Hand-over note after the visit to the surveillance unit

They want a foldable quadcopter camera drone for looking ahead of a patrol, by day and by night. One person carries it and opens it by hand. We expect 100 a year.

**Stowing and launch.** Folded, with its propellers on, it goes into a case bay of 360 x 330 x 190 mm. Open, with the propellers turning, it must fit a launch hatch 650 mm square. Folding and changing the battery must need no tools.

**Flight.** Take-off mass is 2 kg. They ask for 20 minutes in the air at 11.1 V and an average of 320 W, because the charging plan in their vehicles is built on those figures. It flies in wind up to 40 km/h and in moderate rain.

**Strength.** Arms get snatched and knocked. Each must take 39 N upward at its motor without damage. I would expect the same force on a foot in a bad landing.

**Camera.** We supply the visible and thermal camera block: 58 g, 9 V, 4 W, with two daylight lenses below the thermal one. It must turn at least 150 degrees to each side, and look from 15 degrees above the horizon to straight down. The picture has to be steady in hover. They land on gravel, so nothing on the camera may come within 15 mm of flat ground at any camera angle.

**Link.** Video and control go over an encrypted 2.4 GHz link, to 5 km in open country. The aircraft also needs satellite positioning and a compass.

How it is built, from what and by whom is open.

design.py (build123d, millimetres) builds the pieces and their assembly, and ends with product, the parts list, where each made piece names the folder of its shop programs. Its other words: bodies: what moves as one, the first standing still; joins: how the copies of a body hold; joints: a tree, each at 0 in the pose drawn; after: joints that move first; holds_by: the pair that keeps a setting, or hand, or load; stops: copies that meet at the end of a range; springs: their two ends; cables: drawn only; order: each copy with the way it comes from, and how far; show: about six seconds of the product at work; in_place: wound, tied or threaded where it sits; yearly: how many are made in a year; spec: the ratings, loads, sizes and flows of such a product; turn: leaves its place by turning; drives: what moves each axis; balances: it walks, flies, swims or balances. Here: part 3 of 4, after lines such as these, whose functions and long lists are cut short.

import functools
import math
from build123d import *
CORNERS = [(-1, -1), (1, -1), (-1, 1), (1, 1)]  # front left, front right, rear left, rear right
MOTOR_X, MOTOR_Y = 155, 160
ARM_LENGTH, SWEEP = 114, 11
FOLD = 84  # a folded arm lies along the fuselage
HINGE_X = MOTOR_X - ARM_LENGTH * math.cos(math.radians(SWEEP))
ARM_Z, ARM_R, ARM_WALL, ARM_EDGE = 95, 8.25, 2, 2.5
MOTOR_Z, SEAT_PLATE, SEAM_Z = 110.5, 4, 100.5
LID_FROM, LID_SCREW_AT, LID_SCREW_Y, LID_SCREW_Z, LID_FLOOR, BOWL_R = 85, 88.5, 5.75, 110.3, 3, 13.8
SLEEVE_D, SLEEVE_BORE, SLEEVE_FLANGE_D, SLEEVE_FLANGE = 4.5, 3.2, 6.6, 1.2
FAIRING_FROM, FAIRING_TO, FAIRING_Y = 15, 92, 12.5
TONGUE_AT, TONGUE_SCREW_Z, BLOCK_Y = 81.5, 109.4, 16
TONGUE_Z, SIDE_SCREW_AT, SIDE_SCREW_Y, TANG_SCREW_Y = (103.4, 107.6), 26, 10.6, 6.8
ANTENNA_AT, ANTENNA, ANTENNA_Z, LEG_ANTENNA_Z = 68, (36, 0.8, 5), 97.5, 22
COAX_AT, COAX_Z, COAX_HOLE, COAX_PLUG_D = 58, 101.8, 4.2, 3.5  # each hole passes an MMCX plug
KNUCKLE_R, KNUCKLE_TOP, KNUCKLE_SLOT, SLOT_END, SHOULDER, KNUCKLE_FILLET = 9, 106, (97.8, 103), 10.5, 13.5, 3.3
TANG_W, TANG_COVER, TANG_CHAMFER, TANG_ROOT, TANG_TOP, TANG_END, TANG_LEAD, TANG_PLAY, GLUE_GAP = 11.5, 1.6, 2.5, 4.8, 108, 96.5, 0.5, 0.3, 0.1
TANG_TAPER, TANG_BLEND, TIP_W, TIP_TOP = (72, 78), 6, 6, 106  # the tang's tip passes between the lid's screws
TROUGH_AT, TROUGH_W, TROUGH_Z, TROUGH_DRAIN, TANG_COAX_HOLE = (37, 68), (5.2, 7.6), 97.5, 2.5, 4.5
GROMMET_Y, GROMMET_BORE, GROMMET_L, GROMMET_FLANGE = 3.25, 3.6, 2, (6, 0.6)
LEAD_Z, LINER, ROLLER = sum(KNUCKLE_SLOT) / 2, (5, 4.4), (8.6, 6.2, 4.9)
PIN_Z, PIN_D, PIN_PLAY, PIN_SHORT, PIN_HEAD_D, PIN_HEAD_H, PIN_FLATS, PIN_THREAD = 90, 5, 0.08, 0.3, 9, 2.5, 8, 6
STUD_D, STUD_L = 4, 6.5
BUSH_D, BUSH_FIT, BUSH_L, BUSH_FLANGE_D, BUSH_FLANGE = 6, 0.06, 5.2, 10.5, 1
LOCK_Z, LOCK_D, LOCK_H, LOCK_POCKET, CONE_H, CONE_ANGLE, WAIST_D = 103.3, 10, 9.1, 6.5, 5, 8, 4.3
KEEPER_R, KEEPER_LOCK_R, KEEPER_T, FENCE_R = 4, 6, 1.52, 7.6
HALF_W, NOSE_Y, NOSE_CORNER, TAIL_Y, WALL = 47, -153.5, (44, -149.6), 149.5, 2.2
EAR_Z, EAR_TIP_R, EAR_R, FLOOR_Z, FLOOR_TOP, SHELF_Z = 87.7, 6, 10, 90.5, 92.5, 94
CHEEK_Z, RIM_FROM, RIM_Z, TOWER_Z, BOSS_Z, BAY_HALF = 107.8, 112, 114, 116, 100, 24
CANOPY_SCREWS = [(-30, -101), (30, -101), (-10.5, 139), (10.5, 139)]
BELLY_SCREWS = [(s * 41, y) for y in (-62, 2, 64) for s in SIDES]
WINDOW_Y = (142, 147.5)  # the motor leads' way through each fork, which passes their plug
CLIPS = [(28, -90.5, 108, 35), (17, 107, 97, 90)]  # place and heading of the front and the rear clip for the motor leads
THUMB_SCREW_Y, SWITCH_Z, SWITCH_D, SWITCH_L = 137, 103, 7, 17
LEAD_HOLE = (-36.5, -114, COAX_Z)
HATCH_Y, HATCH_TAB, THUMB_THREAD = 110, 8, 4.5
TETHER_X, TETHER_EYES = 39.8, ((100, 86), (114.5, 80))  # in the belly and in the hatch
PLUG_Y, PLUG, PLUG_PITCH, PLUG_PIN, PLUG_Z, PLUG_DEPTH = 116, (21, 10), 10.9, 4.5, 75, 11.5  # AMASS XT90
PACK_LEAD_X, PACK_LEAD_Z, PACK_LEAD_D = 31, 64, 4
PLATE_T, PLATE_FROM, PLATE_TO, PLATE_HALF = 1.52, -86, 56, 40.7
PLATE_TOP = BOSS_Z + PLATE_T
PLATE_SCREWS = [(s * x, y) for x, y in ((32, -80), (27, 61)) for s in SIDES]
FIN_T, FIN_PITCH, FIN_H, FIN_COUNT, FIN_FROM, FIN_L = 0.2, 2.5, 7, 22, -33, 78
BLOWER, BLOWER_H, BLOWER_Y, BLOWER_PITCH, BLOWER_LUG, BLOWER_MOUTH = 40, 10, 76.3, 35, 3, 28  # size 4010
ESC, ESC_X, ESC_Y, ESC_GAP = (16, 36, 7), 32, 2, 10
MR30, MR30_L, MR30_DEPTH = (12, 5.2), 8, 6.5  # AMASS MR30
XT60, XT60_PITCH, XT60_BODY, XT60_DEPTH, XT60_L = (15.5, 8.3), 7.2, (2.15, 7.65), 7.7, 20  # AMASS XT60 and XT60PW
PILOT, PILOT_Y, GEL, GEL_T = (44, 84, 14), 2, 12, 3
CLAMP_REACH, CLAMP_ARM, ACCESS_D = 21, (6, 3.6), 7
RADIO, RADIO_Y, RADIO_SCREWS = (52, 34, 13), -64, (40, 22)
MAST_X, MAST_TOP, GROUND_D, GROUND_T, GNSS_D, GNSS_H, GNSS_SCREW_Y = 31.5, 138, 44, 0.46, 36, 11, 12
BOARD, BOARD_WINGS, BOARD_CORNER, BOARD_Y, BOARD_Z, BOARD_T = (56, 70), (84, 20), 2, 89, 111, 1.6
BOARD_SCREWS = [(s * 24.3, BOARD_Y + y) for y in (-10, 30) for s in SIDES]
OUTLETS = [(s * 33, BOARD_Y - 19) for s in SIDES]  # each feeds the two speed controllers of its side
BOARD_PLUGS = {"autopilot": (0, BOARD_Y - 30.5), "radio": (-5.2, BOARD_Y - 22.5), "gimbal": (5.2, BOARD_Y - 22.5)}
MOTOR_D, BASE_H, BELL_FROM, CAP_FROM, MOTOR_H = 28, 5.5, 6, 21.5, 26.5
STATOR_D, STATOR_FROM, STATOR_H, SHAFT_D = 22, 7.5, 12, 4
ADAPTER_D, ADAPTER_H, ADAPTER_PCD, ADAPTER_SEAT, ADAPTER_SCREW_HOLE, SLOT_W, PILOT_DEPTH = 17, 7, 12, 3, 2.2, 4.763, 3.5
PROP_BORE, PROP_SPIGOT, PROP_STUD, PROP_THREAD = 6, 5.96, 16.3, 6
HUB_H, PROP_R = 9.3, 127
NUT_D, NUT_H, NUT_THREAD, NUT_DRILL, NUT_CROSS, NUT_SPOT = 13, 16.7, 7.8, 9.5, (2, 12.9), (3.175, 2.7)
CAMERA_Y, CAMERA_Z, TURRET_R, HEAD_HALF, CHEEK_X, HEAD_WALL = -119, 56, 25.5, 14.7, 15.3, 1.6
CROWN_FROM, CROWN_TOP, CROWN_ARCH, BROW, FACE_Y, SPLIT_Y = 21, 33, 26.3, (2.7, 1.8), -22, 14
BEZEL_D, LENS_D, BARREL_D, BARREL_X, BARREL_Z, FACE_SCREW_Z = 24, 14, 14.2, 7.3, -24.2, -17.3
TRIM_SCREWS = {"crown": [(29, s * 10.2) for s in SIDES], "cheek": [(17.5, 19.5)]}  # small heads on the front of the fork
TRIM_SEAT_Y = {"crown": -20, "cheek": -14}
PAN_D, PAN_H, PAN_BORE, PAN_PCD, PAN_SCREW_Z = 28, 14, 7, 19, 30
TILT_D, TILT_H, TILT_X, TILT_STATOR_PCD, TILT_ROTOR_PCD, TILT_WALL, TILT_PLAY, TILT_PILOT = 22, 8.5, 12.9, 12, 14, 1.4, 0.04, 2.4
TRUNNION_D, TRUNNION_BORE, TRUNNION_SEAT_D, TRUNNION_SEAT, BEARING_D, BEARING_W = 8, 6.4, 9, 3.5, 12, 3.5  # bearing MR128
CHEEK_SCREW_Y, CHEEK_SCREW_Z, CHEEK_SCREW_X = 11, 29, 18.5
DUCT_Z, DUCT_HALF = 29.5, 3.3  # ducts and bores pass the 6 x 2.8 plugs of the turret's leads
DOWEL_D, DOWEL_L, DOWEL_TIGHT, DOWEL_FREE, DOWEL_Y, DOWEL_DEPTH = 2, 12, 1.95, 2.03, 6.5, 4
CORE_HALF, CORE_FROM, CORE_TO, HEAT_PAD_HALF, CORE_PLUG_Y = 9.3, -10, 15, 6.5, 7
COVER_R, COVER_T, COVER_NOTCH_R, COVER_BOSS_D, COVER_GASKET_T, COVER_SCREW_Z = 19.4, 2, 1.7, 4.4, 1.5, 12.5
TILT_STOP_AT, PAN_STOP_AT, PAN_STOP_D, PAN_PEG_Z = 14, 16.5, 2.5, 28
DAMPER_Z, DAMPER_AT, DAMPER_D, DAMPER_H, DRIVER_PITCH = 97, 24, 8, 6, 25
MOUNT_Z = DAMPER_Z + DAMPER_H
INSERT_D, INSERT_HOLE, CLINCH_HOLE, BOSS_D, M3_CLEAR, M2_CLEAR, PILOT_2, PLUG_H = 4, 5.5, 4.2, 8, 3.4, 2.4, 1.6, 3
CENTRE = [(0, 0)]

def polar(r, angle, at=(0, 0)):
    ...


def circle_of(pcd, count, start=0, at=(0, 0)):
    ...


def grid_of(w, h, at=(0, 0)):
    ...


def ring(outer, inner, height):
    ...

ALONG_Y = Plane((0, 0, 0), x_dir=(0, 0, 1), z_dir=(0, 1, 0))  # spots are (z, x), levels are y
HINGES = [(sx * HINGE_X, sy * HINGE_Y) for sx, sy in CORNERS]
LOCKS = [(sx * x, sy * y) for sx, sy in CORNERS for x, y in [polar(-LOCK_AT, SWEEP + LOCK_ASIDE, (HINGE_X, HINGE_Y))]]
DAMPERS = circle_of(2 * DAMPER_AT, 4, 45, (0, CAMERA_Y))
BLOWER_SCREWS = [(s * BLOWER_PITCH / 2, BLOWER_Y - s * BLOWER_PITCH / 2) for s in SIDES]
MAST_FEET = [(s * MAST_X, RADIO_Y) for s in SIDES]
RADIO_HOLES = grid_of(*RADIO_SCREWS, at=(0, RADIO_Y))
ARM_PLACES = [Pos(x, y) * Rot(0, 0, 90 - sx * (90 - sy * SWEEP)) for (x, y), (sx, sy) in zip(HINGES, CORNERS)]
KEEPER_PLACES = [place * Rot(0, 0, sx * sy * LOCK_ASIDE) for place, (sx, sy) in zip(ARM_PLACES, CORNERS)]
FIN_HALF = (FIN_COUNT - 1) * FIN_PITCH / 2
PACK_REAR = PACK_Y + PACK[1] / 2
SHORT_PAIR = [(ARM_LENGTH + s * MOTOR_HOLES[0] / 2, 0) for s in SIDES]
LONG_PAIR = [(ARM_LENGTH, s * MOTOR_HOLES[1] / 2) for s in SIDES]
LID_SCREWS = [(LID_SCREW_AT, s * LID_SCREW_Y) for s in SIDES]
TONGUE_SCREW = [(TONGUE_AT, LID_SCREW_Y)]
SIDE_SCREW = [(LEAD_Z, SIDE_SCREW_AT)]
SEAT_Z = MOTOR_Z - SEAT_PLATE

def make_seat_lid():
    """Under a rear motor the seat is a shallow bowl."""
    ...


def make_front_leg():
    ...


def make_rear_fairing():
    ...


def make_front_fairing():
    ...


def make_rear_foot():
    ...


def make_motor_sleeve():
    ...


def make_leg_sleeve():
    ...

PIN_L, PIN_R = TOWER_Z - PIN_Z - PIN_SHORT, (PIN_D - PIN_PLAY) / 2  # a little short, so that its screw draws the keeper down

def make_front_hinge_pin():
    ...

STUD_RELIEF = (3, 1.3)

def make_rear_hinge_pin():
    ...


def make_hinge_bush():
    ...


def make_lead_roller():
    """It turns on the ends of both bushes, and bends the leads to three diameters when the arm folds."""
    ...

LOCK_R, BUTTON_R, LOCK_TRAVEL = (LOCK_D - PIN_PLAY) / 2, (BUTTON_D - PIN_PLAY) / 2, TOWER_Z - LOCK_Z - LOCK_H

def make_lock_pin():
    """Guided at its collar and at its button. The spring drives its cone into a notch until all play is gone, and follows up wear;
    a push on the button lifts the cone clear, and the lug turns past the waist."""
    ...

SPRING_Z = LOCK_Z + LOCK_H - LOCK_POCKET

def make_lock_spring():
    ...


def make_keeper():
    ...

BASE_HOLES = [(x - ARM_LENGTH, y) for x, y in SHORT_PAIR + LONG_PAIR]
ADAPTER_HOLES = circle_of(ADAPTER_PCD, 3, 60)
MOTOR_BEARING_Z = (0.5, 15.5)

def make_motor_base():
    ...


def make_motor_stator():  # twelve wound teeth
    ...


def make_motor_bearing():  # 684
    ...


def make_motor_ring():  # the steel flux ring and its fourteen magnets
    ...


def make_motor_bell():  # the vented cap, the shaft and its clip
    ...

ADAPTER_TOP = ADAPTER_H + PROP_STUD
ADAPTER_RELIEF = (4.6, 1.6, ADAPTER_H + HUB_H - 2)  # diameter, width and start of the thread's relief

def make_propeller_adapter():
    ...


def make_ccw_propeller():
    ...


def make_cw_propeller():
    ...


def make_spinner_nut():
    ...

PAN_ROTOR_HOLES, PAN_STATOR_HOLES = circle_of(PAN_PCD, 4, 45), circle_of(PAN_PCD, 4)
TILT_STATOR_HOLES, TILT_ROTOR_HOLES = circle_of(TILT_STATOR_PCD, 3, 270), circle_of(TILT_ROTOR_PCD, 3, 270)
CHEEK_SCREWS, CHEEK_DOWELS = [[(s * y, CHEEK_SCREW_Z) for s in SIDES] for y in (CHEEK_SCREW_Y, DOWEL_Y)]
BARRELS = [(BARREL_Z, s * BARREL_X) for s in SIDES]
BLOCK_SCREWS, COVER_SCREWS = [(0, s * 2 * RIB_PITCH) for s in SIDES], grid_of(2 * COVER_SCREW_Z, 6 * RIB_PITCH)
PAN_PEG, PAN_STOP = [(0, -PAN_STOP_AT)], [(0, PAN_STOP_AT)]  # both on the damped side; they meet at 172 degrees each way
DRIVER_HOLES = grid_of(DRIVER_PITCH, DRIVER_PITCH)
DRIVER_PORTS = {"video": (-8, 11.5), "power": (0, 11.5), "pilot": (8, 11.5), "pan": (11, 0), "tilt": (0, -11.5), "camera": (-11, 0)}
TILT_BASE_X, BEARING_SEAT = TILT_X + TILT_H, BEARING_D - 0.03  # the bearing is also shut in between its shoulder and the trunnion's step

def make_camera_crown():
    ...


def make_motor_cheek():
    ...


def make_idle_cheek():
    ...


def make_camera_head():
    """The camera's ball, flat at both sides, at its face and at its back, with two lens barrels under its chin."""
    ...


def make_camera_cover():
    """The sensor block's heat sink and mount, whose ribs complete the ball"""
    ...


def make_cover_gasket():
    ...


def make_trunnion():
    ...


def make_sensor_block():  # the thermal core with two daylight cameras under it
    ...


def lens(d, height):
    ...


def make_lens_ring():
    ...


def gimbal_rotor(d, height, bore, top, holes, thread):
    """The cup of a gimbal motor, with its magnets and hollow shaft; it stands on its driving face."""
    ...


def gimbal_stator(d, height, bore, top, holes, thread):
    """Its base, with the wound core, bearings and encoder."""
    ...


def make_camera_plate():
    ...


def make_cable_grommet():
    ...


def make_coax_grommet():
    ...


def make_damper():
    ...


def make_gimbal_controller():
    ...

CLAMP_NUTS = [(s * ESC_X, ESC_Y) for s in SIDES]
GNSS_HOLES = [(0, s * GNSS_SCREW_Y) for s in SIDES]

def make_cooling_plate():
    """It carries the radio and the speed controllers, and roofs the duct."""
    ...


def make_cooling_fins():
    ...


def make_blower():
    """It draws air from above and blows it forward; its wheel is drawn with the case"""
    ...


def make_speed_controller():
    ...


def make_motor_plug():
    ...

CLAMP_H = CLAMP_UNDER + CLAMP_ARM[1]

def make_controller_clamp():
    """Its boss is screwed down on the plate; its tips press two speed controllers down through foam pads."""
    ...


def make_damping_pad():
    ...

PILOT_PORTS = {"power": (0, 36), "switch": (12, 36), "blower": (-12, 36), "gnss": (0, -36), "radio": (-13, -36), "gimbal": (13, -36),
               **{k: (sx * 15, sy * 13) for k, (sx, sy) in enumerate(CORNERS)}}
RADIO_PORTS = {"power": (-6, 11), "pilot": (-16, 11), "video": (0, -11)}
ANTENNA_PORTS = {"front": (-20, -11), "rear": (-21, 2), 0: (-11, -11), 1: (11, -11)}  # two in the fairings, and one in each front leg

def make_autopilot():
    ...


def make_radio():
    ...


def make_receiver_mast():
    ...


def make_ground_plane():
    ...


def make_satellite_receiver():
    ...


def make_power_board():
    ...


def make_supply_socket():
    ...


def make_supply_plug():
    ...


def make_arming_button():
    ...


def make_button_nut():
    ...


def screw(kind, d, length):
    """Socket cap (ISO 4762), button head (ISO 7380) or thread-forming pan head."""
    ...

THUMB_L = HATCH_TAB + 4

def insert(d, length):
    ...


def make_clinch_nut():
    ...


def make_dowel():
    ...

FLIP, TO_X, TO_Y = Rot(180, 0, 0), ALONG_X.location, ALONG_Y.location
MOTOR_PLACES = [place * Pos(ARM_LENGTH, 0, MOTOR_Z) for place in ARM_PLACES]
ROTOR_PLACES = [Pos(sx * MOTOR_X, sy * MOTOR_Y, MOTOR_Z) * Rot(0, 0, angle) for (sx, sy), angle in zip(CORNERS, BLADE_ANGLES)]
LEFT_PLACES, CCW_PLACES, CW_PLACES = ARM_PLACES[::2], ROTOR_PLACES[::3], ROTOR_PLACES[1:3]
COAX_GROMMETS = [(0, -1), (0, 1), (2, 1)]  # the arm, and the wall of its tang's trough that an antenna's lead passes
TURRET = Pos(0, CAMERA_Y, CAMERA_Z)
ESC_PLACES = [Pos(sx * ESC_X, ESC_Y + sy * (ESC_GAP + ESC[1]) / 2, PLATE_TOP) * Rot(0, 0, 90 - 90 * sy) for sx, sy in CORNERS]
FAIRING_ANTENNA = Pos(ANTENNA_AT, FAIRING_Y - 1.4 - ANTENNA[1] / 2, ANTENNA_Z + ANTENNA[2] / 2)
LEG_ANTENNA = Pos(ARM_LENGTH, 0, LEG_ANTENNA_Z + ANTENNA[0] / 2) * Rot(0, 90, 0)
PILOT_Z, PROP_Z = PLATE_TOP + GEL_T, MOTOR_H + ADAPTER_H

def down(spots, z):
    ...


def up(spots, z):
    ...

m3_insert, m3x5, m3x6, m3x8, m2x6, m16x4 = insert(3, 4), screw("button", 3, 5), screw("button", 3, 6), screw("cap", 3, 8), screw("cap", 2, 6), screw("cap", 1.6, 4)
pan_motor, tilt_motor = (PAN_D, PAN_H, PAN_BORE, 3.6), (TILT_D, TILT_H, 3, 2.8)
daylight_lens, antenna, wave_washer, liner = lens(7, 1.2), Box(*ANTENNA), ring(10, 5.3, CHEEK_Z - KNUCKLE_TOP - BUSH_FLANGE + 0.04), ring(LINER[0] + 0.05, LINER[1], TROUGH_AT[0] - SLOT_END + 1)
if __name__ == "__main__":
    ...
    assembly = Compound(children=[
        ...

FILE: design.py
        *[ARM_PLACES[k] * TO_Y * Pos(COAX_Z, COAX_AT, s * GROMMET_Y) * Rot(90 - 90 * s, 0, 0) * make_coax_grommet() for k, s in COAX_GROMMETS],  # Coax grommet
        *[p * Pos(0, 0, KNUCKLE_SLOT[0]) * make_lead_roller() for p in ARM_PLACES],  # Lead roller
        *[p * TO_Y * Pos(*SIDE_SCREW[0], TANG_SCREW_Y) * screw("cap", 2, 4) for p in ARM_PLACES[1::2]],  # Right tang screw
        *[p * TO_Y * Pos(*SIDE_SCREW[0], SIDE_SCREW_Y) * screw("cap", 2, 8) for p in LEFT_PLACES],  # Left tang screw
        *[p * make_front_leg() for p in ARM_PLACES[:2]],  # Front leg
        *[p * make_seat_lid() for p in ARM_PLACES[2:]],  # Seat lid
        LEFT_PLACES[0] * make_front_fairing(),  # Front antenna fairing-1
        LEFT_PLACES[1] * make_rear_fairing(),  # Rear antenna fairing-1
        *[p * antenna for p in [arm * FAIRING_ANTENNA for arm in LEFT_PLACES] + [arm * LEG_ANTENNA for arm in ARM_PLACES[:2]]],  # Antenna
        *[p * Pos(*TONGUE_SCREW[0], TONGUE_SCREW_Z) * screw("pan", 2, 6) for p in LEFT_PLACES],  # Fairing screw
        *[p * s * screw("pan", 2, 14) for p in ARM_PLACES for s in down(LID_SCREWS, LID_SCREW_Z)],  # Lid screw
        *[p * s * make_motor_sleeve() for p in ARM_PLACES for s in down(SHORT_PAIR, SEAT_Z)],  # Motor sleeve
        *[p * s * make_leg_sleeve() for p in ARM_PLACES for s in down(LONG_PAIR, SEAM_Z)],  # Leg sleeve
        *[p * s * screw("cap", 3, 10) for p in ARM_PLACES for s in up(SHORT_PAIR, SEAT_Z - SLEEVE_FLANGE)],  # Motor screw
        *[p * s * screw("cap", 3, 16) for p in ARM_PLACES for s in up(LONG_PAIR, SEAM_Z - SLEEVE_FLANGE)],  # Leg screw
        *[p * s * make_hinge_bush() for p in ARM_PLACES for s in down(CENTRE, ARM_Z) + up(CENTRE, KNUCKLE_TOP)],  # Hinge bush
        *[p * wave_washer for p in down(HINGES, KNUCKLE_TOP + BUSH_FLANGE)],  # Wave washer
        *[p * make_front_hinge_pin() for p in down(HINGES[:2], PIN_Z)],  # Front hinge pin
        *[p * make_rear_hinge_pin() for p in down(HINGES[2:], PIN_Z)],  # Rear hinge pin
        *[p * make_lock_pin() for p in down(LOCKS, LOCK_Z)],  # Lock pin
        *[p * make_lock_spring() for p in down(LOCKS, SPRING_Z)],  # Lock spring
        *[p * Pos(0, 0, TOWER_Z) * make_keeper() for p in KEEPER_PLACES],  # Keeper
        *[p * m3x6 for p in down(HINGES, TOWER_Z + KEEPER_T)],  # Hinge screw
        *[p * make_rear_foot() for p in down(HINGES[2:], 0)],  # Rear foot
        *[p * insert(STUD_D, 6) for p in down(HINGES[2:], PIN_Z - PIN_HEAD_H)],  # Foot insert
        *[p * make_motor_base() for p in MOTOR_PLACES],  # Motor base
        *[p * make_motor_stator() for p in MOTOR_PLACES],  # Motor stator
        *[p * Pos(0, 0, z) * make_motor_bearing() for p in MOTOR_PLACES for z in MOTOR_BEARING_Z],  # Motor bearing
        *[p * make_motor_ring() for p in ROTOR_PLACES],  # Motor rotor
        *[p * make_motor_bell() for p in ROTOR_PLACES],  # Motor bell
        *[p * Pos(0, 0, MOTOR_H) * make_propeller_adapter() for p in CCW_PLACES],  # Right-hand adapter
        *[p * Pos(0, 0, MOTOR_H) * make_propeller_adapter() for p in CW_PLACES],  # Left-hand adapter
        *[p * s * m2x6 for p in ROTOR_PLACES for s in down(ADAPTER_HOLES, MOTOR_H + ADAPTER_SEAT)],  # Adapter screw
        *[p * Pos(0, 0, PROP_Z) * make_ccw_propeller() for p in CCW_PLACES],  # CCW propeller
        *[p * Pos(0, 0, PROP_Z) * make_cw_propeller() for p in CW_PLACES],  # CW propeller
        *[p * Pos(0, 0, PROP_Z + HUB_H) * make_spinner_nut() for p in CCW_PLACES],  # Right-hand spinner nut
        *[p * Pos(0, 0, PROP_Z + HUB_H) * make_spinner_nut() for p in CW_PLACES],  # Left-hand spinner nut
        *[p * m3_insert for p in down(PLATE_SCREWS, BOSS_Z) + down(DAMPERS, DAMPER_Z) + down(BOARD_SCREWS, BOARD_Z) + up([(0, THUMB_SCREW_Y)], FLOOR_Z)],  # Chassis insert
        *[p * m3_insert for p in up(CANOPY_SCREWS, RIM_Z)],  # Canopy insert
        *[p * m3_insert for p in down(BELLY_SCREWS, FLOOR_Z)],  # Belly insert
        *[p * m3_insert for p in up(MAST_FEET, PLATE_TOP)],  # Mast insert
        *[p * m3x8 for p in up(CANOPY_SCREWS, RIM_Z - 4)],  # Canopy screw
        *[p * m3x6 for p in down(BELLY_SCREWS, FLOOR_TOP)],  # Belly screw
        Pos(0, 0, BOSS_Z) * make_cooling_plate(),  # Cooling plate-1
        Pos(-FIN_HALF, FIN_FROM, BOSS_Z - FIN_H) * make_cooling_fins(),  # Cooling fins-1
        Pos(0, BLOWER_Y, FLOOR_TOP) * make_blower(),  # Blower-1
        *[p * screw("pan", 2, 8) for p in down(BLOWER_SCREWS, FLOOR_TOP + BLOWER_H)],  # Blower screw
        *[p * m3x6 for p in down(PLATE_SCREWS, PLATE_TOP)],  # Plate screw
        *[p * make_clinch_nut() for p in up(CLAMP_NUTS, BOSS_Z)],  # Clinch nut
        *[p * make_speed_controller() for p in ESC_PLACES],  # Speed controller
        *[p * Pos(0, ESC[1] / 2, ESC[2] / 2) * make_motor_plug() for p in ESC_PLACES],  # Motor plug
        *[p * make_controller_clamp() for p in down(CLAMP_NUTS, PLATE_TOP)],  # Controller clamp
        *[p * screw("button", 3, 16) for p in down(CLAMP_NUTS, PLATE_TOP + CLAMP_H)],  # Clamp screw
        *[p * make_damping_pad() for p in down(grid_of(PILOT[0] - GEL - 4, PILOT[1] - GEL - 4, (0, PILOT_Y)), PLATE_TOP) + down(grid_of(2 * ESC_X, 2 * CLAMP_REACH, (0, ESC_Y)), PLATE_TOP + ESC[2])],  # Damping pad
        Pos(0, PILOT_Y, PILOT_Z) * make_autopilot(),  # Autopilot-1
        Pos(0, RADIO_Y, PLATE_TOP) * make_radio(),  # Radio-1
        *[p * m3x6 for p in up(RADIO_HOLES, BOSS_Z)],  # Radio screw
        Pos(0, RADIO_Y, PLATE_TOP) * make_receiver_mast(),  # Receiver mast-1
        *[p * m3x6 for p in up(MAST_FEET, BOSS_Z)],  # Mast screw
        Pos(0, RADIO_Y, MAST_TOP) * make_ground_plane(),  # Ground plane-1
        Pos(0, RADIO_Y, MAST_TOP + GROUND_T) * make_satellite_receiver(),  # Satellite receiver-1
        *[Pos(0, RADIO_Y) * p * m2x6 for p in up(GNSS_HOLES, MAST_TOP - 2.5)],  # Receiver screw
        Pos(0, BOARD_Y, BOARD_Z) * make_power_board(),  # Power board-1
        *[p * m3x6 for p in down(BOARD_SCREWS, BOARD_Z + BOARD_T)],  # Board screw
        *[p * make_supply_socket() for p in down(OUTLETS, BOARD_Z + BOARD_T)],  # Supply socket
        *[p * make_supply_plug() for p in down(OUTLETS, BOARD_Z + BOARD_T)],  # Supply plug
        Pos(0, TAIL_Y, SWITCH_Z) * Rot(-90, 0, 0) * make_arming_button(),  # Arming button-1
        Pos(0, TAIL_Y, SWITCH_Z) * Rot(-90, 0, 0) * make_button_nut(),  # Button nut-1
        *[p * make_damper() for p in down(DAMPERS, DAMPER_Z)],  # Damper
        Pos(0, CAMERA_Y, MOUNT_Z) * make_camera_plate(),  # Camera plate-1
        Pos(0, CAMERA_Y, MOUNT_Z) * make_cable_grommet(),  # Cable grommet-1
        *[p * m3x5 for p in down(DAMPERS, MOUNT_Z + PLATE_T)],  # Damper screw
        Pos(0, CAMERA_Y, MOUNT_Z + PLATE_T) * make_gimbal_controller(),  # Gimbal controller-1
        *[Pos(0, CAMERA_Y) * p * m2x6 for p in up(DRIVER_HOLES, MOUNT_Z)],  # Controller screw
        TURRET * Pos(0, 0, CROWN_TOP) * gimbal_stator(*pan_motor, PAN_STATOR_HOLES, 2),  # Pan stator-1
        TURRET * Pos(0, 0, CROWN_TOP) * gimbal_rotor(*pan_motor, PAN_ROTOR_HOLES, 2),  # Pan rotor-1
        *[Pos(0, CAMERA_Y) * p * screw("cap", 2, 5) for p in down(PAN_STATOR_HOLES, MOUNT_Z + PLATE_T)],  # Pan stator screw
        Pos(0, CAMERA_Y) * Pos(*PAN_STOP[0], MOUNT_Z + PLATE_T) * screw("cap", PAN_STOP_D, 12),  # Pan stop screw-1
        TURRET * make_camera_crown(),  # Camera crown-1

        TURRET * Pos(*PAN_PEG[0], PAN_PEG_Z) * make_dowel(),  # Pan peg-1
        *[TURRET * TO_Y * p * screw("pan", 1.6, 5) for name, spots in TRIM_SCREWS.items() for p in up(spots, TRIM_SEAT_Y[name])],  # Fork screw
        *[TURRET * TO_X * p * make_dowel() for p in down(CHEEK_DOWELS, CHEEK_X - DOWEL_DEPTH) + up(CHEEK_DOWELS, DOWEL_DEPTH - CHEEK_X)],  # Cheek dowel
        *[TURRET * p * m2x6 for p in up(PAN_ROTOR_HOLES, PAN_SCREW_Z)],  # Crown screw
        TURRET * make_motor_cheek(),  # Motor cheek-1
        TURRET * make_idle_cheek(),  # Idle cheek-1
        *[TURRET * TO_X * p * screw("pan", 2, 8) for p in down(CHEEK_SCREWS, CHEEK_SCREW_X) + up(CHEEK_SCREWS, -CHEEK_SCREW_X)],  # Cheek screw
        TURRET * TO_X * Pos(0, 0, TILT_X) * gimbal_stator(*tilt_motor, TILT_STATOR_HOLES, 1.6),  # Tilt stator-1
        TURRET * TO_X * Pos(0, 0, TILT_X) * gimbal_rotor(*tilt_motor, TILT_ROTOR_HOLES, 1.6),  # Tilt rotor-1
        *[TURRET * TO_X * p * m16x4 for p in down(TILT_STATOR_HOLES, TILT_BASE_X + TILT_WALL)],  # Tilt stator screw
        *[TURRET * TO_X * p * m16x4 for p in up(TILT_ROTOR_HOLES, TILT_X - TILT_WALL)],  # Tilt rotor screw
        TURRET * TO_X * Pos(0, 0, -CHEEK_X) * FLIP * ring(BEARING_D, 10.4, BEARING_W),  # Tilt bearing outer ring-1
        TURRET * TO_X * Pos(0, 0, -CHEEK_X) * FLIP * ring(9.4, TRUNNION_D, BEARING_W),  # Tilt bearing inner ring-1
        TURRET * TO_X * Pos(0, 0, -HEAD_HALF) * FLIP * make_trunnion(),  # Trunnion-1
        TURRET * make_camera_head(),  # Camera head-1
        TURRET * TO_Y * Pos(0, 0, CORE_TO) * make_camera_cover(),  # Camera cover-1
        TURRET * TO_Y * Pos(0, 0, SPLIT_Y) * make_cover_gasket(),  # Cover gasket-1
        TURRET * make_sensor_block(),  # Sensor block-1
        TURRET * TO_Y * Pos(0, 0, FACE_Y + 2.2) * FLIP * lens(LENS_D - 0.2, 2),  # Thermal lens-1
        *[TURRET * TO_Y * p * daylight_lens for p in up(BARRELS, FACE_Y + 2)],  # Daylight lens
        TURRET * TO_Y * Pos(0, 0, FACE_Y + 2.2) * FLIP * make_lens_ring(),  # Lens ring-1
        TURRET * TO_Y * Pos(FACE_SCREW_Z, 0, FACE_Y + 2.4) * FLIP * m16x4,  # Face screw-1
        *[TURRET * TO_Y * p * m2x6 for p in down(BLOCK_SCREWS, CORE_TO + COVER_T)],  # Block screw
        *[TURRET * TO_Y * p * screw("pan", 2, 8) for p in down(COVER_SCREWS, CORE_TO + COVER_T)],  # Cover screw
    ])


# ---------------------------------------------------------------- the product

NAMES = ["front left", "front right", "rear left", "rear right"]
ARMS = ["Left arm-1", "Right arm-1", "Left arm-2", "Right arm-2"]
LIDS = ["Front leg-1", "Front leg-2", "Seat lid-1", "Seat lid-2"]
KNUCKLES = ["Knuckle-1", "Knuckle-2", "Knuckle-3", "Knuckle-4"]
PINS = ["Front hinge pin-1", "Front hinge pin-2", "Rear hinge pin-1", "Rear hinge pin-2"]
PROPS = ["CCW propeller-1", "CW propeller-1", "CW propeller-2", "CCW propeller-2"]
ADAPTERS, NUTS = [[f"{hand}-hand {name}-{n}" for hand, n in (("Right", 1), ("Left", 1), ("Left", 2), ("Right", 2))] for name in ("adapter", "spinner nut")]  # a propeller that slips drags its nut tight
FAIRINGS = {0: "Front antenna fairing-1", 2: "Rear antenna fairing-1"}
UP, DOWN, AFT, FORE, RIGHT, LEFT = [0, 0, 1], [0, 0, -1], [0, 1, 0], [0, -1, 0], [1, 0, 0], [-1, 0, 0]


def some(name, count, k=0):
    """The k-th set of so many copies."""
    return [f"{name}-{k * count + i + 1}" for i in range(count)]


def on_arm(k, x, y, z):
    return list((ARM_PLACES[k] * Pos(x, y, z)).position)


def arm_way(k, x, y):
    return list(Vector(on_arm(k, x, y, 0)) - Vector(on_arm(k, 0, 0, 0)))


def put(copies, way, travel):
    return {"put": [copies] if isinstance(copies, str) else copies, "from": way, "travel": travel}


def motor_parts(k):
    return some("Motor base", 1, k) + some("Motor stator", 1, k) + some("Motor bearing", 2, k), some("Motor rotor", 1, k) + some("Motor bell", 1, k)


def arm_fittings(k):
    """The screw in its tang, and on a left arm the fairing, its antenna and its upper screw."""
    n = k // 2 + 1
    return [f"Left tang screw-{n}", FAIRINGS[k], f"Antenna-{n}", f"Fairing screw-{n}"] if k in FAIRINGS else [f"Right tang screw-{n}"]


def coax_grommets(k):
    return {f"Coax grommet-{n}": s for n, (arm, s) in enumerate(COAX_GROMMETS, 1) if arm == k}


def arm_steps(k):
    n, name, bushes, (tang_screw, *fairing) = k + 1, NAMES[k], some("Hinge bush", 2, k), arm_fittings(k)
    inward, aside = arm_way(k, -1, 0), arm_way(k, 0, 1)
    knuckle = [{"put": [f"Knuckle-{n}"]}, put(f"Lead liner-{n}", inward, 48), put(f"Lead roller-{n}", inward, 16), put(bushes[0], DOWN, 8), put(bushes[1], UP, 8),
               *[{"put": [grommet], "path": [arm_way(k, 0, -s * (GROMMET_L + 0.3)), [0, 0, 12]]} for grommet, s in coax_grommets(k).items()]]
    leg = [{"group": f"{name} leg", "steps": [{"put": [LIDS[k]]}, put(f"Antenna-{k + 3}", UP, 85)]}, put(f"@{name} leg", DOWN, 12)] if k < 2 else [put(LIDS[k], DOWN, 12)]
    cover = [{"group": f"{name} antenna", "steps": [{"put": fairing[:1]}, put(fairing[1], arm_way(k, 0, -1), 15)]}, put(f"@{name} antenna", aside, 15), put(fairing[2], UP, 12)] if fairing else []
    return [{"put": [ARMS[k]]}, {"group": f"{name} knuckle", "steps": knuckle}, put(f"@{name} knuckle", DOWN, 16), *cover, put(tang_screw, aside, 15),
            put(sum(motor_parts(k), []), UP, 15), put(some("Motor sleeve", 2, k), DOWN, 20), put(some("Motor screw", 2, k), DOWN, 22),
            *leg, put(some("Leg sleeve", 2, k), DOWN, 18), put(some("Leg screw", 2, k), DOWN, 24), put(some("Lid screw", 2, k), UP, 22), put(f"Wave washer-{n}", UP, 5)]


def hinge_steps(k):
    n, (sx, sy) = k + 1, CORNERS[k]
    between_stops = arm_way(k, *polar(1, -sx * sy * FOLD / 2))
    return [{"group": f"{NAMES[k]} arm", "steps": arm_steps(k)}, put(f"@{NAMES[k]} arm", between_stops, 30), put(PINS[k], DOWN, 32),
            put(f"Lock pin-{n}", UP, 32), put(f"Lock spring-{n}", UP, 14), put(f"Keeper-{n}", UP, 6), put(f"Hinge screw-{n}", UP, 10)]


def beside(corners, side, lift=0.0):
    """The way of one lead in a loom: it starts so far beside and above the loom's middle, and stays parallel to it."""
    points = [Vector(c[1:]) for c in corners]
    ways = [(b - a).normalized() for a, b in zip(points, points[1:])]
    across = Vector(-ways[0].Y, ways[0].X, 0).normalized() if abs(ways[0].Z) < 0.99 else Vector(0, 1, 0)
    shift, lead = across * side + ways[0].cross(across) * lift, []
    for corner, point, before, after in zip(corners, points, [ways[0], *ways], [*ways, ways[-1]]):
        shift -= before * (shift.dot(before + after) / before.dot(before + after))
        lead.append((corner[0], *(point + shift)))
    return lead


def cable(d, finish, corners, widest=6):
    """A lead through (body, x, y, z) corners, each rounded by up to so many diameters."""
    bodies, points = [c[0] for c in corners], [Vector(c[1:]) for c in corners]
    ways, runs = [(b - a).normalized() for a, b in zip(points, points[1:])], [(b - a).length for a, b in zip(points, points[1:])]
    turns = [0, *[math.tan(math.radians(a.get_angle(b)) / 2) for a, b in zip(ways, ways[1:])], 0]
    through = [[bodies[0], list(points[0]), list(ways[0])]]
    for i in range(1, len(points) - 1):
        radius = min(widest * d, *[0.99 * runs[j] / (turns[j] + turns[j + 1]) for j in (i - 1, i)])
        before, after = ways[i - 1], ways[i]
        middle = points[i] + (after - before).normalized() * radius * (math.hypot(1, turns[i]) - 1)
        for point, way in ((points[i] - before * radius * turns[i], before), (middle, (before + after).normalized()), (points[i] + after * radius * turns[i], after)):
            if (point - Vector(through[-1][1])).length > d and (point - points[-1]).length > d:
                through.append([bodies[i], list(point), list(way)])
    return {"d": d, "finish": finish, "through": [*through, [bodies[-1], list(points[-1]), list(ways[-1])]]}


def fixed(*points):
    return [("frame", *p) for p in points]


def in_arm(k, *points):
    return [(f"{NAMES[k]} arm", *on_arm(k, *p)) for p in points]


def through_hinge(k):
    """Through the tang, round the roller on the side away from the fold, and up into a service loop, which pays out the 9 mm that folding takes."""
    (sx, sy), y = CORNERS[k], sum(WINDOW_Y) / 2
    loop = [(9, -y, LEAD_Z), (14, -133, 126)] if sy < 0 else [(19.7, y, LEAD_Z), (19.7, 135.5, 120)]
    return in_arm(k, (TROUGH_AT[0] + 6, 0, LEAD_Z), (SLOT_END - 0.7, 0, LEAD_Z), (2.9, sx * sy * 5.9, LEAD_Z)) + fixed(*[(sx * x, y, z) for x, y, z in [(HINGE_X - 6, sy * y, LEAD_Z), *loop]])


def motor_leads(k):
    """From the motor through arm and hinge; after the loop they are held in a clip, and end in a plug."""
    sx, sy = CORNERS[k]
    x, y, z, heading = CLIPS[sy > 0]
    before, after = [(*polar(run, heading, (x, y)), z) for run in (-8 * -sy, 8 * -sy)]
    plug_y, plug_z = ESC_Y + sy * (ESC_GAP / 2 + ESC[1] + MR30_L), PLATE_TOP + ESC[2] / 2
    if sy < 0:
        inside = [(19.5, -113, 126), before, (*polar(13, heading, (x, y)), z), (39.5, -59, 107), (ESC_X, -50, plug_z)]
    else:
        inside = [(18.5, 124, 120), (x, 129, z), after, (34, 87, z), (35, 74, plug_z), (ESC_X, 60, plug_z)]
    way = in_arm(k, (ARM_LENGTH - MOTOR_D / 2, 0, 112.1), (92, 0, 110.5), (TANG_TAPER[0], 0, TIP_TOP + 2.6)) + through_hinge(k) + fixed(*[(sx * x, y, z) for x, y, z in [*inside, (ESC_X, plug_y, plug_z)]])
    return [cable(1.7, "black rubber", beside(way, *spot), 4) for spot in circle_of(2, 3, 90)]


def supply_leads(k):
    """Plus and minus from a supply plug to one speed controller. The front ones are turned half round, so their leads cross."""
    sx, sy = CORNERS[k]
    (x, y), z = OUTLETS[sx > 0], BOARD_Z + BOARD_T + XT60[1] / 2 - 1.35 * sy + 0.9
    leads = []
    for s, finish in ((1, "red rubber"), (-1, "black rubber")):
        to = (sx * ESC_X + s * sy * 5.5, ESC_Y + sy * (ESC_GAP / 2 + 3.5))
        crossing = [(sx * ESC_X, ESC_Y + CLAMP_REACH, z + s * 1.5)] if sy < 0 else []
        leads.append(cable(2.6, finish, fixed((x + s * XT60_PITCH / 2, y - XT60_BODY[1] - XT60_L, z), *crossing, (*to, z), (*to, PLATE_TOP + ESC[2] - 3)), 3.8))
    return leads


def arch(d, finish, start, end, high, *between):
    return cable(d, finish, fixed(start, (*start[:2], high), *between, (*end[:2], high), end))


def pilot_port(name):
    return (PILOT_PORTS[name][0], PILOT_Y + PILOT_PORTS[name][1], PILOT_Z + PILOT[2] + PLUG_H)


def radio_port(name):
    x, y = {**RADIO_PORTS, **ANTENNA_PORTS}[name]
    return (x, RADIO_Y + y, PLATE_TOP + RADIO[2] + PLUG_H)


def board_port(name):
    return (*BOARD_PLUGS[name], BOARD_Z + BOARD_T)


def gimbal_port(name):
    return (DRIVER_PORTS[name][0], CAMERA_Y + DRIVER_PORTS[name][1], MOUNT_Z + PLATE_T + 11.6)


def in_turret(body, *points):
    return [(body, x, CAMERA_Y + y, CAMERA_Z + z) for x, y, z in points]


def coax(way, port, high):
    return cable(1.1, "black rubber", way + fixed((*radio_port(port)[:2], high), radio_port(port)), 3.3)


def fairing_start(k):
    return in_arm(k, *[(s, FAIRING_Y - 2.8, COAX_Z) for s in (ANTENNA_AT, COAX_AT)])


def pan_loop(port, x):
    """From a plug on top of the controller, high over it, and straight down the pan motor's shaft: 60 mm of lead take the twist."""
    return fixed(gimbal_port(port), (*gimbal_port(port)[:2], 127), (x, CAMERA_Y, 127))


PAN_OUTLET_Z = MOUNT_Z - 1.8
GIMBAL_LEADS = [("black rubber", -1.5), ("black rubber", -0.5), ("black rubber", 0.5), ("grey rubber", 1.5)]  # three phases and the encoder, side by side
CABLES = [
    *[lead for k in range(4) for lead in motor_leads(k) + supply_leads(k)],
    *[cable(PACK_LEAD_D, finish, fixed((s * PACK_LEAD_X, PACK_REAR, PACK_LEAD_Z), (s * PACK_LEAD_X, PLUG_Y - 1.5, PACK_LEAD_Z), (s * PLUG_PITCH / 2, PLUG_Y, PACK_LEAD_Z - 2.5), (s * PLUG_PITCH / 2, PLUG_Y, PLUG_Z)))
      for s, finish in ((1, "red rubber"), (-1, "black rubber"))],
    *[arch(1.2, "white rubber", pilot_port(k), (sx * (ESC_X - 6.5), ESC_Y + sy * 33, PLATE_TOP + ESC[2]), 127) for k, (sx, sy) in enumerate(CORNERS)],
    arch(2.2, "red rubber", board_port("autopilot"), pilot_port("power"), 130),
    arch(1.8, "red rubber", board_port("radio"), radio_port("power"), 126),
    arch(1.8, "red rubber", board_port("gimbal"), gimbal_port("power"), 126, (6, -90, 126)),
    arch(1.8, "grey rubber", pilot_port("radio"), radio_port("pilot"), 128),
    arch(1.5, "grey rubber", pilot_port("gimbal"), gimbal_port("pilot"), 129),
    arch(1.5, "blue rubber", radio_port("video"), gimbal_port("video"), 124),
    cable(1.2, "red rubber", fixed(pilot_port("blower"), (*pilot_port("blower")[:2], 127), (-12, 50, 127), (-12, 50, 107), (-12, 60, 107), (-12, 60, FLOOR_TOP + BLOWER_H))),
    cable(1.8, "grey rubber", fixed(pilot_port("gnss"), (*pilot_port("gnss")[:2], 129), (0, RADIO_Y, 129), (0, RADIO_Y, MAST_TOP + GROUND_T - PLUG_H))),
    cable(1.5, "yellow rubber", fixed((0, TAIL_Y - SWITCH_L, SWITCH_Z), (0, 127, SWITCH_Z), (3, 126, 122), (12, 60, 129), (*pilot_port("switch")[:2], 129), pilot_port("switch"))),
    coax(fairing_start(0) + in_arm(0, (COAX_AT, 0.6 - ARM_R, COAX_Z), (19, 0.6 - ARM_R, COAX_Z), (13, -11, COAX_Z))
         + fixed((LEAD_HOLE[0] - 7, LEAD_HOLE[1] - 4, LEAD_HOLE[2]), (LEAD_HOLE[0] + 10, LEAD_HOLE[1] + 5.8, LEAD_HOLE[2]), (-25, -108, 122)), "front", 123),
    coax(fairing_start(2) + in_arm(2, (COAX_AT, 0, COAX_Z)) + beside(through_hinge(2), 0, -1.6) + fixed((-23.5, 118, 119), (-23.5, 80, 119), (-21, 50, 125)), "rear", 125),
    *[coax(in_arm(k, (ARM_LENGTH, 0, LEG_ANTENNA_Z + ANTENNA[0]), (ARM_LENGTH, 0, LEAD_Z - 1.2), (TANG_END + 4, 0, LEAD_Z - 1.2), (TANG_END + 2.5, 0, TIP_TOP + 1), (TROUGH_AT[1], 0, TIP_TOP + 0.7))
           + beside(through_hinge(k), 0, -1.6) + fixed((sx * 14, -112, 126)), k, 124) for k, (sx, _) in enumerate(CORNERS[:2])],
    *[cable(0.8, finish, beside(pan_loop("tilt", 1.2) + in_turret("camera fork", (1.2, 0, DUCT_Z - 0.6), (20, 0, DUCT_Z - 0.6), (20, 0, TILT_D / 2)), 0.8 * y), 5) for finish, y in GIMBAL_LEADS],
    cable(1.2, "grey rubber", pan_loop("camera", -1.2) + in_turret("camera fork", (-1.2, 0, DUCT_Z - 0.6), (-21.8, 0, DUCT_Z - 0.6), (-21.8, 0, 0))
          + in_turret("camera head", (-7.6, 0, 0), (-7.6, 0, 18), (0, CORE_PLUG_Y, 18), (0, CORE_PLUG_Y, CORE_HALF + PLUG_H)), 3.5),
    *[cable(0.9, finish, beside(fixed(gimbal_port("pan"), (*gimbal_port("pan")[:2], 120), (22, CAMERA_Y, 120), (22, CAMERA_Y, PAN_OUTLET_Z), (PAN_D / 2, CAMERA_Y, PAN_OUTLET_Z)), y))
      for finish, y in GIMBAL_LEADS],
    cable(1, "black fabric", fixed(*[(TETHER_X, y, z) for y, z in (TETHER_EYES[0], (71, TETHER_EYES[0][1]), (71, TETHER_EYES[1][1]), TETHER_EYES[1])])),  # the hatch's tether, knotted in both eyes
]

MOTOR = "brushless outrunner motor 2212, 1100 KV, 11.1 V 30 A, sensorless"
PAN_MOTOR = "brushless gimbal motor 2206, 9 V 0.8 A, hollow shaft, with bearings and magnetic encoder"
TILT_MOTOR = "brushless gimbal motor 1804, 9 V 0.6 A, with bearings and magnetic encoder"
SENSOR = "visible and thermal camera block, 20x zoom, with inertial sensor, 9 V 4 W"
TILT_BEARING = "ball bearing MR128 8x12x3.5"
NYLON, GLOSS, BLACK_METAL, ANODISED, BRIGHT = "#1d1d1f plastic", "#0c0c0d paint", "#161617 paint", "black anodised aluminium", "aluminium"


def made(folder, material, finish, **more):
    return {"folder": folder, "material": material, "finish": finish, **more}


def bought(name, finish, material, grams, **more):
    return {"bought": name, "finish": finish, "material": material, "grams": grams, **more}


def threads(spots, d, pitch, start, end, male=False, plane=Plane.XY):
    return [{"male": male, "d": d, "pitch": pitch, "from": list(plane.from_local_coords((u, v, start))), "to": list(plane.from_local_coords((u, v, end)))} for u, v in spots]


PRINTED = ["Chassis", "Belly", "Battery hatch", "Battery tray", "Left arm", "Right arm", "Front leg", "Seat lid", "Front antenna fairing", "Rear antenna fairing", "Rear foot",
           "Controller clamp", "Receiver mast", "Camera crown", "Motor cheek", "Idle cheek", "Camera head"]
STANDARD = {
    "ISO7380 M3x5": ["Damper screw"],
    "ISO7380 M3x6": ["Hinge screw", "Belly screw", "Plate screw", "Radio screw", "Mast screw", "Board screw"],
    "ISO7380 M3x16": ["Clamp screw"],
    "ISO4762 M3x8": ["Canopy screw"],
    "ISO4762 M3x10": ["Motor screw"],
    "ISO4762 M3x16": ["Leg screw"],
    "ISO4762 M2.5x12": ["Pan stop screw"],
    "ISO4762 M2x4": ["Right tang screw"],
    "ISO4762 M2x5": ["Pan stator screw"],
    "ISO4762 M2x6": ["Adapter screw", "Receiver screw", "Controller screw", "Crown screw", "Block screw"],
    "ISO4762 M2x8": ["Left tang screw"],
    "ISO4762 M1.6x4": ["Tilt stator screw", "Tilt rotor screw", "Face screw"],
    "TAPPING 1.6x5": ["Fork screw"],
    "TAPPING 2x6": ["Fairing screw"],
    "TAPPING 2x8": ["Cheek screw", "Cover screw", "Blower screw"],
    "TAPPING 2x14": ["Lid screw"],
    "INSERT M3x3": ["Hatch insert"],
    "INSERT M3x4": ["Chassis insert", "Canopy insert", "Belly insert", "Mast insert"],
    "INSERT M4x6": ["Foot insert"],
    "CLINCH M3": ["Clinch nut"],
    "ISO2338 2x12": ["Cheek dowel", "Pan peg"],
}
STUD_THREAD, NUT_BORE_THREAD = threads(CENTRE, PROP_THREAD, 1, ADAPTER_TOP, ADAPTER_RELIEF[1] + ADAPTER_RELIEF[2], True) + threads(CENTRE, PROP_THREAD, 1, 0, NUT_THREAD)
SPIN, PARK, LOCK_LIFT = 1800, (12, 15, 74, 74), LOCK_TRAVEL - 0.3

product = {
    "name": "Folding quadcopter camera drone",
    "yearly": 100,
    "pieces": {
        **{name: made(name.lower().replace(" ", "_"), "PA12", NYLON) for name in PRINTED},
        "Canopy": made("canopy", "PA12", GLOSS),
        "Canopy gasket": made("canopy_gasket", "foam", "black foam"),
        "Battery pad": made("battery_pad", "foam", "black foam"),
        "Damping pad": made("damping_pad", "foam", "grey foam"),
        "Cover gasket": made("cover_gasket", "foam", "black foam"),
        "Knuckle": made("knuckle", "aluminium 7075-T6", ANODISED, threads=threads(SIDE_SCREW, 2, 0.4, TANG_W / 2, LINER[0] / 2, plane=ALONG_Y)),
        "Hinge bush": made("hinge_bush", "acetal (POM)", "black plastic"),
        "Lead roller": made("lead_roller", "acetal (POM)", "black plastic"),
        "Motor sleeve": made("motor_sleeve", "aluminium 6061-T6", BRIGHT),
        "Leg sleeve": made("leg_sleeve", "aluminium 6061-T6", BRIGHT),
        "Front hinge pin": made("front_hinge_pin", "stainless steel 303", "stainless steel", threads=threads(CENTRE, 3, 0.5, PIN_L, PIN_L - PIN_THREAD)),
        "Rear hinge pin": made("rear_hinge_pin", "stainless steel 303", "stainless steel",
                               threads=threads(CENTRE, 3, 0.5, PIN_L, PIN_L - PIN_THREAD) + threads(CENTRE, STUD_D, 0.7, -PIN_HEAD_H - STUD_L, -PIN_HEAD_H - STUD_RELIEF[1], True)),
        "Lock pin": made("lock_pin", "stainless steel 303", "blackened steel"),
        "Lock spring": made("lock_spring", "stainless steel 304", "stainless steel"),
        "Keeper": made("keeper", "stainless steel 304", "stainless steel"),
        **{f"{hand}-hand adapter": made(f"{hand.lower()}_hand_adapter", "aluminium 7075-T6", GLOSS, threads=[{**STUD_THREAD, "left": hand == "Left"}]) for hand in ("Right", "Left")},
        **{f"{hand}-hand spinner nut": made(f"{hand.lower()}_hand_spinner_nut", "aluminium 6061-T6", GLOSS, threads=[{**NUT_BORE_THREAD, "left": hand == "Left"}]) for hand in ("Right", "Left")},
        "Lens ring": made("lens_ring", "aluminium 6061-T6", "#2b2b2d paint"),
        "Trunnion": made("trunnion", "stainless steel 303", "stainless steel"),
        "Camera cover": made("camera_cover", "aluminium 6061-T6", ANODISED),
        "Cooling plate": made("cooling_plate", "aluminium 5052-H32", BRIGHT),
        "Cooling fins": made("cooling_fins", "aluminium 3003-H14", BRIGHT),
        "Camera plate": made("camera_plate", "aluminium 5052-H32", BRIGHT, threads=threads(PAN_STOP, PAN_STOP_D, 0.45, PLATE_T, 0)),
        "Ground plane": made("ground_plane", "aluminium 5052-H32", BRIGHT),
        "Power board": made("power_board", "FR4", "green plastic"),
        **{name: {"bought": size} if "insert" in name else {"bought": size, "finish": "stainless steel"} for size, names in STANDARD.items() for name in names},
        "Motor base": bought(MOTOR, BRIGHT, "aluminium", 8, threads=threads(BASE_HOLES, 3, 0.5, 0, BASE_H)),
        "Motor stator": bought(MOTOR, "copper", "steel and copper", 22),
        "Motor bearing": bought(MOTOR, "steel", "steel", 1),
        "Motor rotor": bought(MOTOR, BLACK_METAL, "steel", 17),
        "Motor bell": bought(MOTOR, BRIGHT, "aluminium", 8, threads=threads(ADAPTER_HOLES, 2, 0.4, MOTOR_H, CAP_FROM)),
        "CCW propeller": bought("propeller 10x6 inch, counterclockwise", NYLON, "carbon-filled nylon", 12),
        "CW propeller": bought("propeller 10x6 inch, clockwise", NYLON, "carbon-filled nylon", 12),
        "Pan stator": bought(PAN_MOTOR, BLACK_METAL, "aluminium", 16, threads=threads(PAN_STATOR_HOLES, 2, 0.4, PAN_H, PAN_H - 4.6)),
        "Pan rotor": bought(PAN_MOTOR, BLACK_METAL, "aluminium", 12, threads=threads(PAN_ROTOR_HOLES, 2, 0.4, 0, 3.6)),
        "Tilt stator": bought(TILT_MOTOR, BLACK_METAL, "aluminium", 7, threads=threads(TILT_STATOR_HOLES, 1.6, 0.35, TILT_H, TILT_H - 3.6)),
        "Tilt rotor": bought(TILT_MOTOR, BLACK_METAL, "aluminium", 6, threads=threads(TILT_ROTOR_HOLES, 1.6, 0.35, 0, 2.8)),
        "Tilt bearing outer ring": bought(TILT_BEARING, "steel", "steel", 0.5),
        "Tilt bearing inner ring": bought(TILT_BEARING, "steel", "steel", 0.3),
        "Sensor block": bought(SENSOR, BLACK_METAL, "aluminium", 58, threads=threads([(FACE_SCREW_Z, 0)], 1.6, 0.35, FACE_Y + 4, FACE_Y + 8, plane=ALONG_Y) + threads(BLOCK_SCREWS, 2, 0.4, CORE_TO, CORE_TO - 4.5, plane=ALONG_Y)),
        "Thermal lens": bought(SENSOR, "chrome", "glass", 1),
        "Daylight lens": bought(SENSOR, "#39424e plastic", "glass", 0.1),
        "Gimbal controller": bought("two-axis gimbal controller and video board 9 V 2 A", "green plastic", "FR4", 9, threads=threads(DRIVER_HOLES, 2, 0.4, 0, 5.5)),
        "Wave washer": bought("three-wave spring washer 5.3 x 10 x 0.15, 1.4 high when free, 15 N at 0.8", "stainless steel", "stainless spring steel 301", 0.1, flexible=True),
        "Cable grommet": bought("top-hat grommet, 7 mm bore, for a 9 mm hole", "black rubber", "silicone", 0.2),
        "Coax grommet": bought("top-hat grommet, 3.6 mm bore, for a 4.5 mm hole", "black rubber", "silicone", 0.05),
        "Lead liner": bought("cable sleeve 5 x 4.4, cut to length", "black rubber", "silicone", 0.2),
        "Damper": bought("silicone gel vibration mount M3 8x6, male and female, 3 N/mm", "blue rubber", "stainless steel and silicone", 1,
                         threads=threads(CENTRE, 3, 0.5, 0, -4, True) + threads(CENTRE, 3, 0.5, DAMPER_H, DAMPER_H - 4.2)),
        "Speed controller": bought("brushless speed controller 40 A 11.1 V, with heat spreader and MR30 socket", "#8a1f1f paint", "aluminium", 15),
        "Motor plug": bought("MR30 three-pole plug 30 A", "yellow plastic", "nylon", 1),
        "Supply socket": bought("XT60PW board socket 60 A", "yellow plastic", "nylon", 4),
        "Supply plug": bought("XT60 plug 60 A", "yellow plastic", "nylon", 4),
        "Blower": bought("blower fan 40x40x10, 5 V 0.6 W", "black plastic", "plastic", 11),
        "Autopilot": bought("autopilot with gyros, accelerometers, barometer, buzzer and adjustable battery current limit, 5 V 2.5 W", "#d9d9d6 plastic", "plastic", 45),
        "Radio": bought("AES-256 data and video radio 2.4 GHz with encoder and four antenna ports, 9 V 6 W", "#53575c paint", "aluminium", 48, threads=threads(grid_of(*RADIO_SCREWS), 3, 0.5, 0, 6)),
        "Satellite receiver": bought("four-constellation GNSS receiver with compass, 5 V 0.3 W", "black plastic", "plastic", 22, threads=threads(GNSS_HOLES, 2, 0.4, 0, 4.5)),
        "Antenna": bought("2.4 GHz antenna strip for use beside metal, self-adhesive", "black plastic", "FR4", 1),
        "Battery": bought("high-energy lithium polymer battery 3S 11.1 V 10.5 Ah 9C, 11C for 5 s, with protection and thermistor", "#27406e plastic", "plastic", 530),
        "Battery strap": bought("hook-and-loop strap 16 mm", "black fabric", "fabric", 4),
        "Battery plug": bought("XT90 plug 90 A", "yellow plastic", "nylon", 8),
        "Battery socket": bought("XT90 board socket 90 A", "yellow plastic", "nylon", 7),
        "Arming button": bought("momentary push button for a 7 mm panel hole, 50 V 1 A", "black plastic", "brass", 3, threads=threads(CENTRE, SWITCH_D, 0.75, 3, -WALL, True)),
        "Button nut": bought("panel nut M7x0.75", "chrome", "brass", 0.8, threads=threads(CENTRE, SWITCH_D, 0.75, 0, 2)),
        "Thumb screw": bought("captive knurled thumb screw M3x12, with reduced shank", "blackened steel", "stainless steel", 4, threads=threads(CENTRE, 3, 0.5, THUMB_THREAD - THUMB_L, -THUMB_L, True)),
    },
    "bodies": {
        "frame": ["Chassis-1"],
        **{f"{name} arm": [ARMS[k], LIDS[k], *[f"{piece}-{k + 1}" for piece in ("Knuckle", "Lead liner", "Lead roller", "Wave washer")], *motor_parts(k)[0], *arm_fittings(k), *[f"Antenna-{k + 3}"] * (k < 2),
                           *coax_grommets(k), *[copy for piece in ("Hinge bush", "Motor sleeve", "Leg sleeve", "Motor screw", "Leg screw", "Lid screw") for copy in some(piece, 2, k)]] for k, name in enumerate(NAMES)},
        **{f"{name} rotor": [*motor_parts(k)[1], ADAPTERS[k], *some("Adapter screw", 3, k), PROPS[k], NUTS[k]] for k, name in enumerate(NAMES)},
        **{f"{name} lock": [f"Lock pin-{k + 1}"] for k, name in enumerate(NAMES)},
        "camera fork": ["Camera crown-1", "Pan rotor-1", *some("Crown screw", 4), "Motor cheek-1", "Idle cheek-1", *some("Cheek screw", 4), "Tilt stator-1", *some("Tilt stator screw", 3), "Tilt bearing outer ring-1",
                        "Pan peg-1", *some("Cheek dowel", 4), *some("Fork screw", 3)],
        "camera head": ["Camera head-1", "Camera cover-1", "Sensor block-1", "Thermal lens-1", *some("Daylight lens", 2), "Lens ring-1", "Face screw-1", *some("Block screw", 2), "Tilt rotor-1",
                        *some("Tilt rotor screw", 3), "Trunnion-1", "Tilt bearing inner ring-1", "Cover gasket-1", *some("Cover screw", 4)],
    },
    # Every screw and stud in a metal thread goes in with thread locker, but for the spinner nuts and the thumb screw. Motor and leg screws are tightened to 1 N m.
    "joins": [
        *[[copy, host, "press"] for name, count, host in (("Chassis insert", 13, "Chassis-1"), ("Canopy insert", 4, "Canopy-1"), ("Belly insert", 6, "Belly-1"), ("Mast insert", 2, "Receiver mast-1"),
                                                          ("Hatch insert", 1, "Battery hatch-1"), ("Clinch nut", 2, "Cooling plate-1")) for copy in some(name, count)],
        *[[f"Foot insert-{n}", f"Rear foot-{n}", "press"] for n in (1, 2)],
        *[[knuckle, arm, "glue"] for knuckle, arm in zip(KNUCKLES, ARMS)],
        *[[copy, KNUCKLES[k], "press"] for k in range(4) for copy in [*some("Hinge bush", 2, k), *some("Lead liner", 1, k), *coax_grommets(k)]],
        *[[dowel, cheek, "press"] for k, cheek in enumerate(("Motor cheek-1", "Idle cheek-1")) for dowel in some("Cheek dowel", 2, k)], ["Pan peg-1", "Camera crown-1", "press"],
        ["Cable grommet-1", "Camera plate-1", "press"],
        *[[antenna, host, "glue"] for antenna, host in zip(some("Antenna", 4), [*FAIRINGS.values(), *LIDS[:2]])],
        ["Cooling fins-1", "Cooling plate-1", "glue"],  # heat-conducting epoxy
        *[[pad, other, "glue"] for pad in some("Damping pad", 4) for other in ("Cooling plate-1", "Autopilot-1")],
        *[[esc, other, "glue"] for esc, pad in zip(some("Speed controller", 4), some("Damping pad", 4, 1)) for other in (pad, "Cooling plate-1")],  # thermal tape under each speed controller
        ["Canopy gasket-1", "Chassis-1", "glue"], ["Battery pad-1", "Battery tray-1", "glue"], ["Cover gasket-1", "Camera cover-1", "glue"], ["Battery tray-1", "Belly-1", "snap"],
        ["Battery strap-1", "Battery-1", "tie"], ["Battery strap-1", "Battery tray-1", "tie"],  # drawn tight round both and closed by its hooks
        *[[socket, "Power board-1", "solder"] for socket in ("Battery socket-1", *some("Supply socket", 2))],
        # Plugs go in by hand, and are held by their sprung contacts
        ["Battery plug-1", "Battery socket-1", "press"], *[[f"Supply plug-{n}", f"Supply socket-{n}", "press"] for n in (1, 2)], *[[f"Motor plug-{n}", f"Speed controller-{n}", "press"] for n in (1, 2, 3, 4)],
        *[[glass, "Sensor block-1", "glue"] for glass in ("Thermal lens-1", *some("Daylight lens", 2))], ["Lens ring-1", "Camera head-1", "glue"],
        ["Trunnion-1", "Camera head-1", "press"], ["Tilt bearing outer ring-1", "Idle cheek-1", "press"],
        ["Tilt bearing inner ring-1", "Trunnion-1", "glue"],  # a weak retaining compound, so that the cheek can be drawn off
    ],
    "joints": [
        *[{"name": f"{name} lock", "type": "slide", "on": "frame", "moves": f"{name} lock", "at": [*LOCKS[k], LOCK_Z], "axis": UP, "range": [0, LOCK_TRAVEL]} for k, name in enumerate(NAMES)],
        *[{"name": f"{name} fold", "type": "hinge", "on": "frame", "moves": f"{name} arm", "at": [*HINGES[k], SEAM_Z], "axis": [0, 0, -sx * sy], "range": [0, FOLD],
           "after": {f"{name} lock": LOCK_LIFT, f"{name} rotor": 62}, "holds_by": [f"Lock pin-{k + 1}", KNUCKLES[k]]} for k, (name, (sx, sy)) in enumerate(zip(NAMES, CORNERS))],
        *[{"name": f"{name} rotor", "type": "hinge", "on": f"{name} arm", "moves": f"{name} rotor", "at": [sx * MOTOR_X, sy * MOTOR_Y, MOTOR_Z + STATOR_FROM], "axis": [0, 0, sx * sy]} for name, (sx, sy) in zip(NAMES, CORNERS)],
        {"name": "camera pan", "type": "hinge", "on": "frame", "moves": "camera fork", "at": [0, CAMERA_Y, CAMERA_Z + CROWN_TOP], "axis": UP, "range": [-170, 170]},
        {"name": "camera tilt", "type": "hinge", "on": "camera fork", "moves": "camera head", "at": [0, CAMERA_Y, CAMERA_Z], "axis": RIGHT, "range": [-20, 90]},
    ],
    "stops": [
        *[{"joint": f"{name} fold", "at": at, "between": [KNUCKLES[k], "Chassis-1"]} for k, name in enumerate(NAMES) for at in (0, FOLD)],
        *[{"joint": f"{name} lock", "at": at, "between": [f"Lock pin-{k + 1}", other]} for k, name in enumerate(NAMES) for at, other in ((0, KNUCKLES[k]), (LOCK_TRAVEL, f"Keeper-{k + 1}"))],
    ],
    "springs": [{"copy": f"Lock spring-{k + 1}", "from": ["frame", [*LOCKS[k], TOWER_Z]], "to": [f"{name} lock", [*LOCKS[k], SPRING_Z]]} for k, name in enumerate(NAMES)],
    "drives": [
        *[{"joint": f"{name} rotor", "by": [f"Motor stator-{k + 1}", f"Motor rotor-{k + 1}"], "rated": 0.13, "peak": 0.24, "speed": 54000} for k, name in enumerate(NAMES)],
        {"joint": "camera pan", "by": ["Pan stator-1", "Pan rotor-1"], "rated": 0.03, "peak": 0.05, "speed": 100},
        {"joint": "camera tilt", "by": ["Tilt stator-1", "Tilt rotor-1"], "rated": 0.02, "peak": 0.04, "speed": 100},
    ],
    "balances": True,

    # Rails: 11.1 V from the battery through the XT90 plug (the hard disconnect) and the power board's shunt, 30 A in hover, and at full throttle 115 A for 3 seconds, after which the autopilot cuts the total to 90 A;
    #   behind a 4 A fuse, 5 V 3 A and 9 V 2.8 A from the board's two step-down converters.
    # Each rotor: at full throttle 9100 rpm, 0.24 N m and 28 A. A 40 A speed controller, fed by two thin-wall 14 AWG leads from its side's XT60 plug and a signal lead from the autopilot;
    #   three thin-wall 18 AWG leads run from the motor through arm and hinge to an MR30 plug, which is soldered on at the bench and passes the fork's window.
    # Autopilot: 5 V with the current and voltage signals in one lead. It feeds the satellite receiver and the blower, and reads the arming button, which keeps the drives off until it is pressed.
    # Radio: 9 V from the board, a telemetry lead from the autopilot (which carries the motor cut command), video from the gimbal controller, and a coax to each of four antennas:
    #   upright in both front legs, and lying in the left arms' fairings.
    # Gimbal controller: 9 V from the board and a control lead; it drives the pan motor, and through that motor's hollow shaft the tilt motor, their encoders and the sensor block.
    "cables": CABLES,
    "order": [
        {"put": ["Chassis-1"]},
        put(some("Chassis insert", 12), UP, 25), put("Chassis insert-13", DOWN, 8), {"put": ["Arming button-1"], "path": [[0, -13, 0], [0, 0, 25]]}, put("Button nut-1", AFT, 8),
        {"group": "belly", "steps": [{"put": ["Belly-1"]}, put(some("Belly insert", 6), UP, 8)]}, put("@belly", DOWN, 10), put(some("Belly screw", 6), UP, 30),
        *[step for k in range(4) for step in hinge_steps(k)],
        *[step for n in (1, 2) for step in ({"group": f"foot {n}", "steps": [{"put": [f"Rear foot-{n}"]}, put(f"Foot insert-{n}", UP, 10)]}, put(f"@foot {n}", DOWN, 10))],
        {"group": "mast", "steps": [{"put": ["Receiver mast-1"]}, put(some("Mast insert", 2), DOWN, 8), put("Ground plane-1", UP, 5), put("Satellite receiver-1", UP, 8), put(some("Receiver screw", 2), DOWN, 12)]},
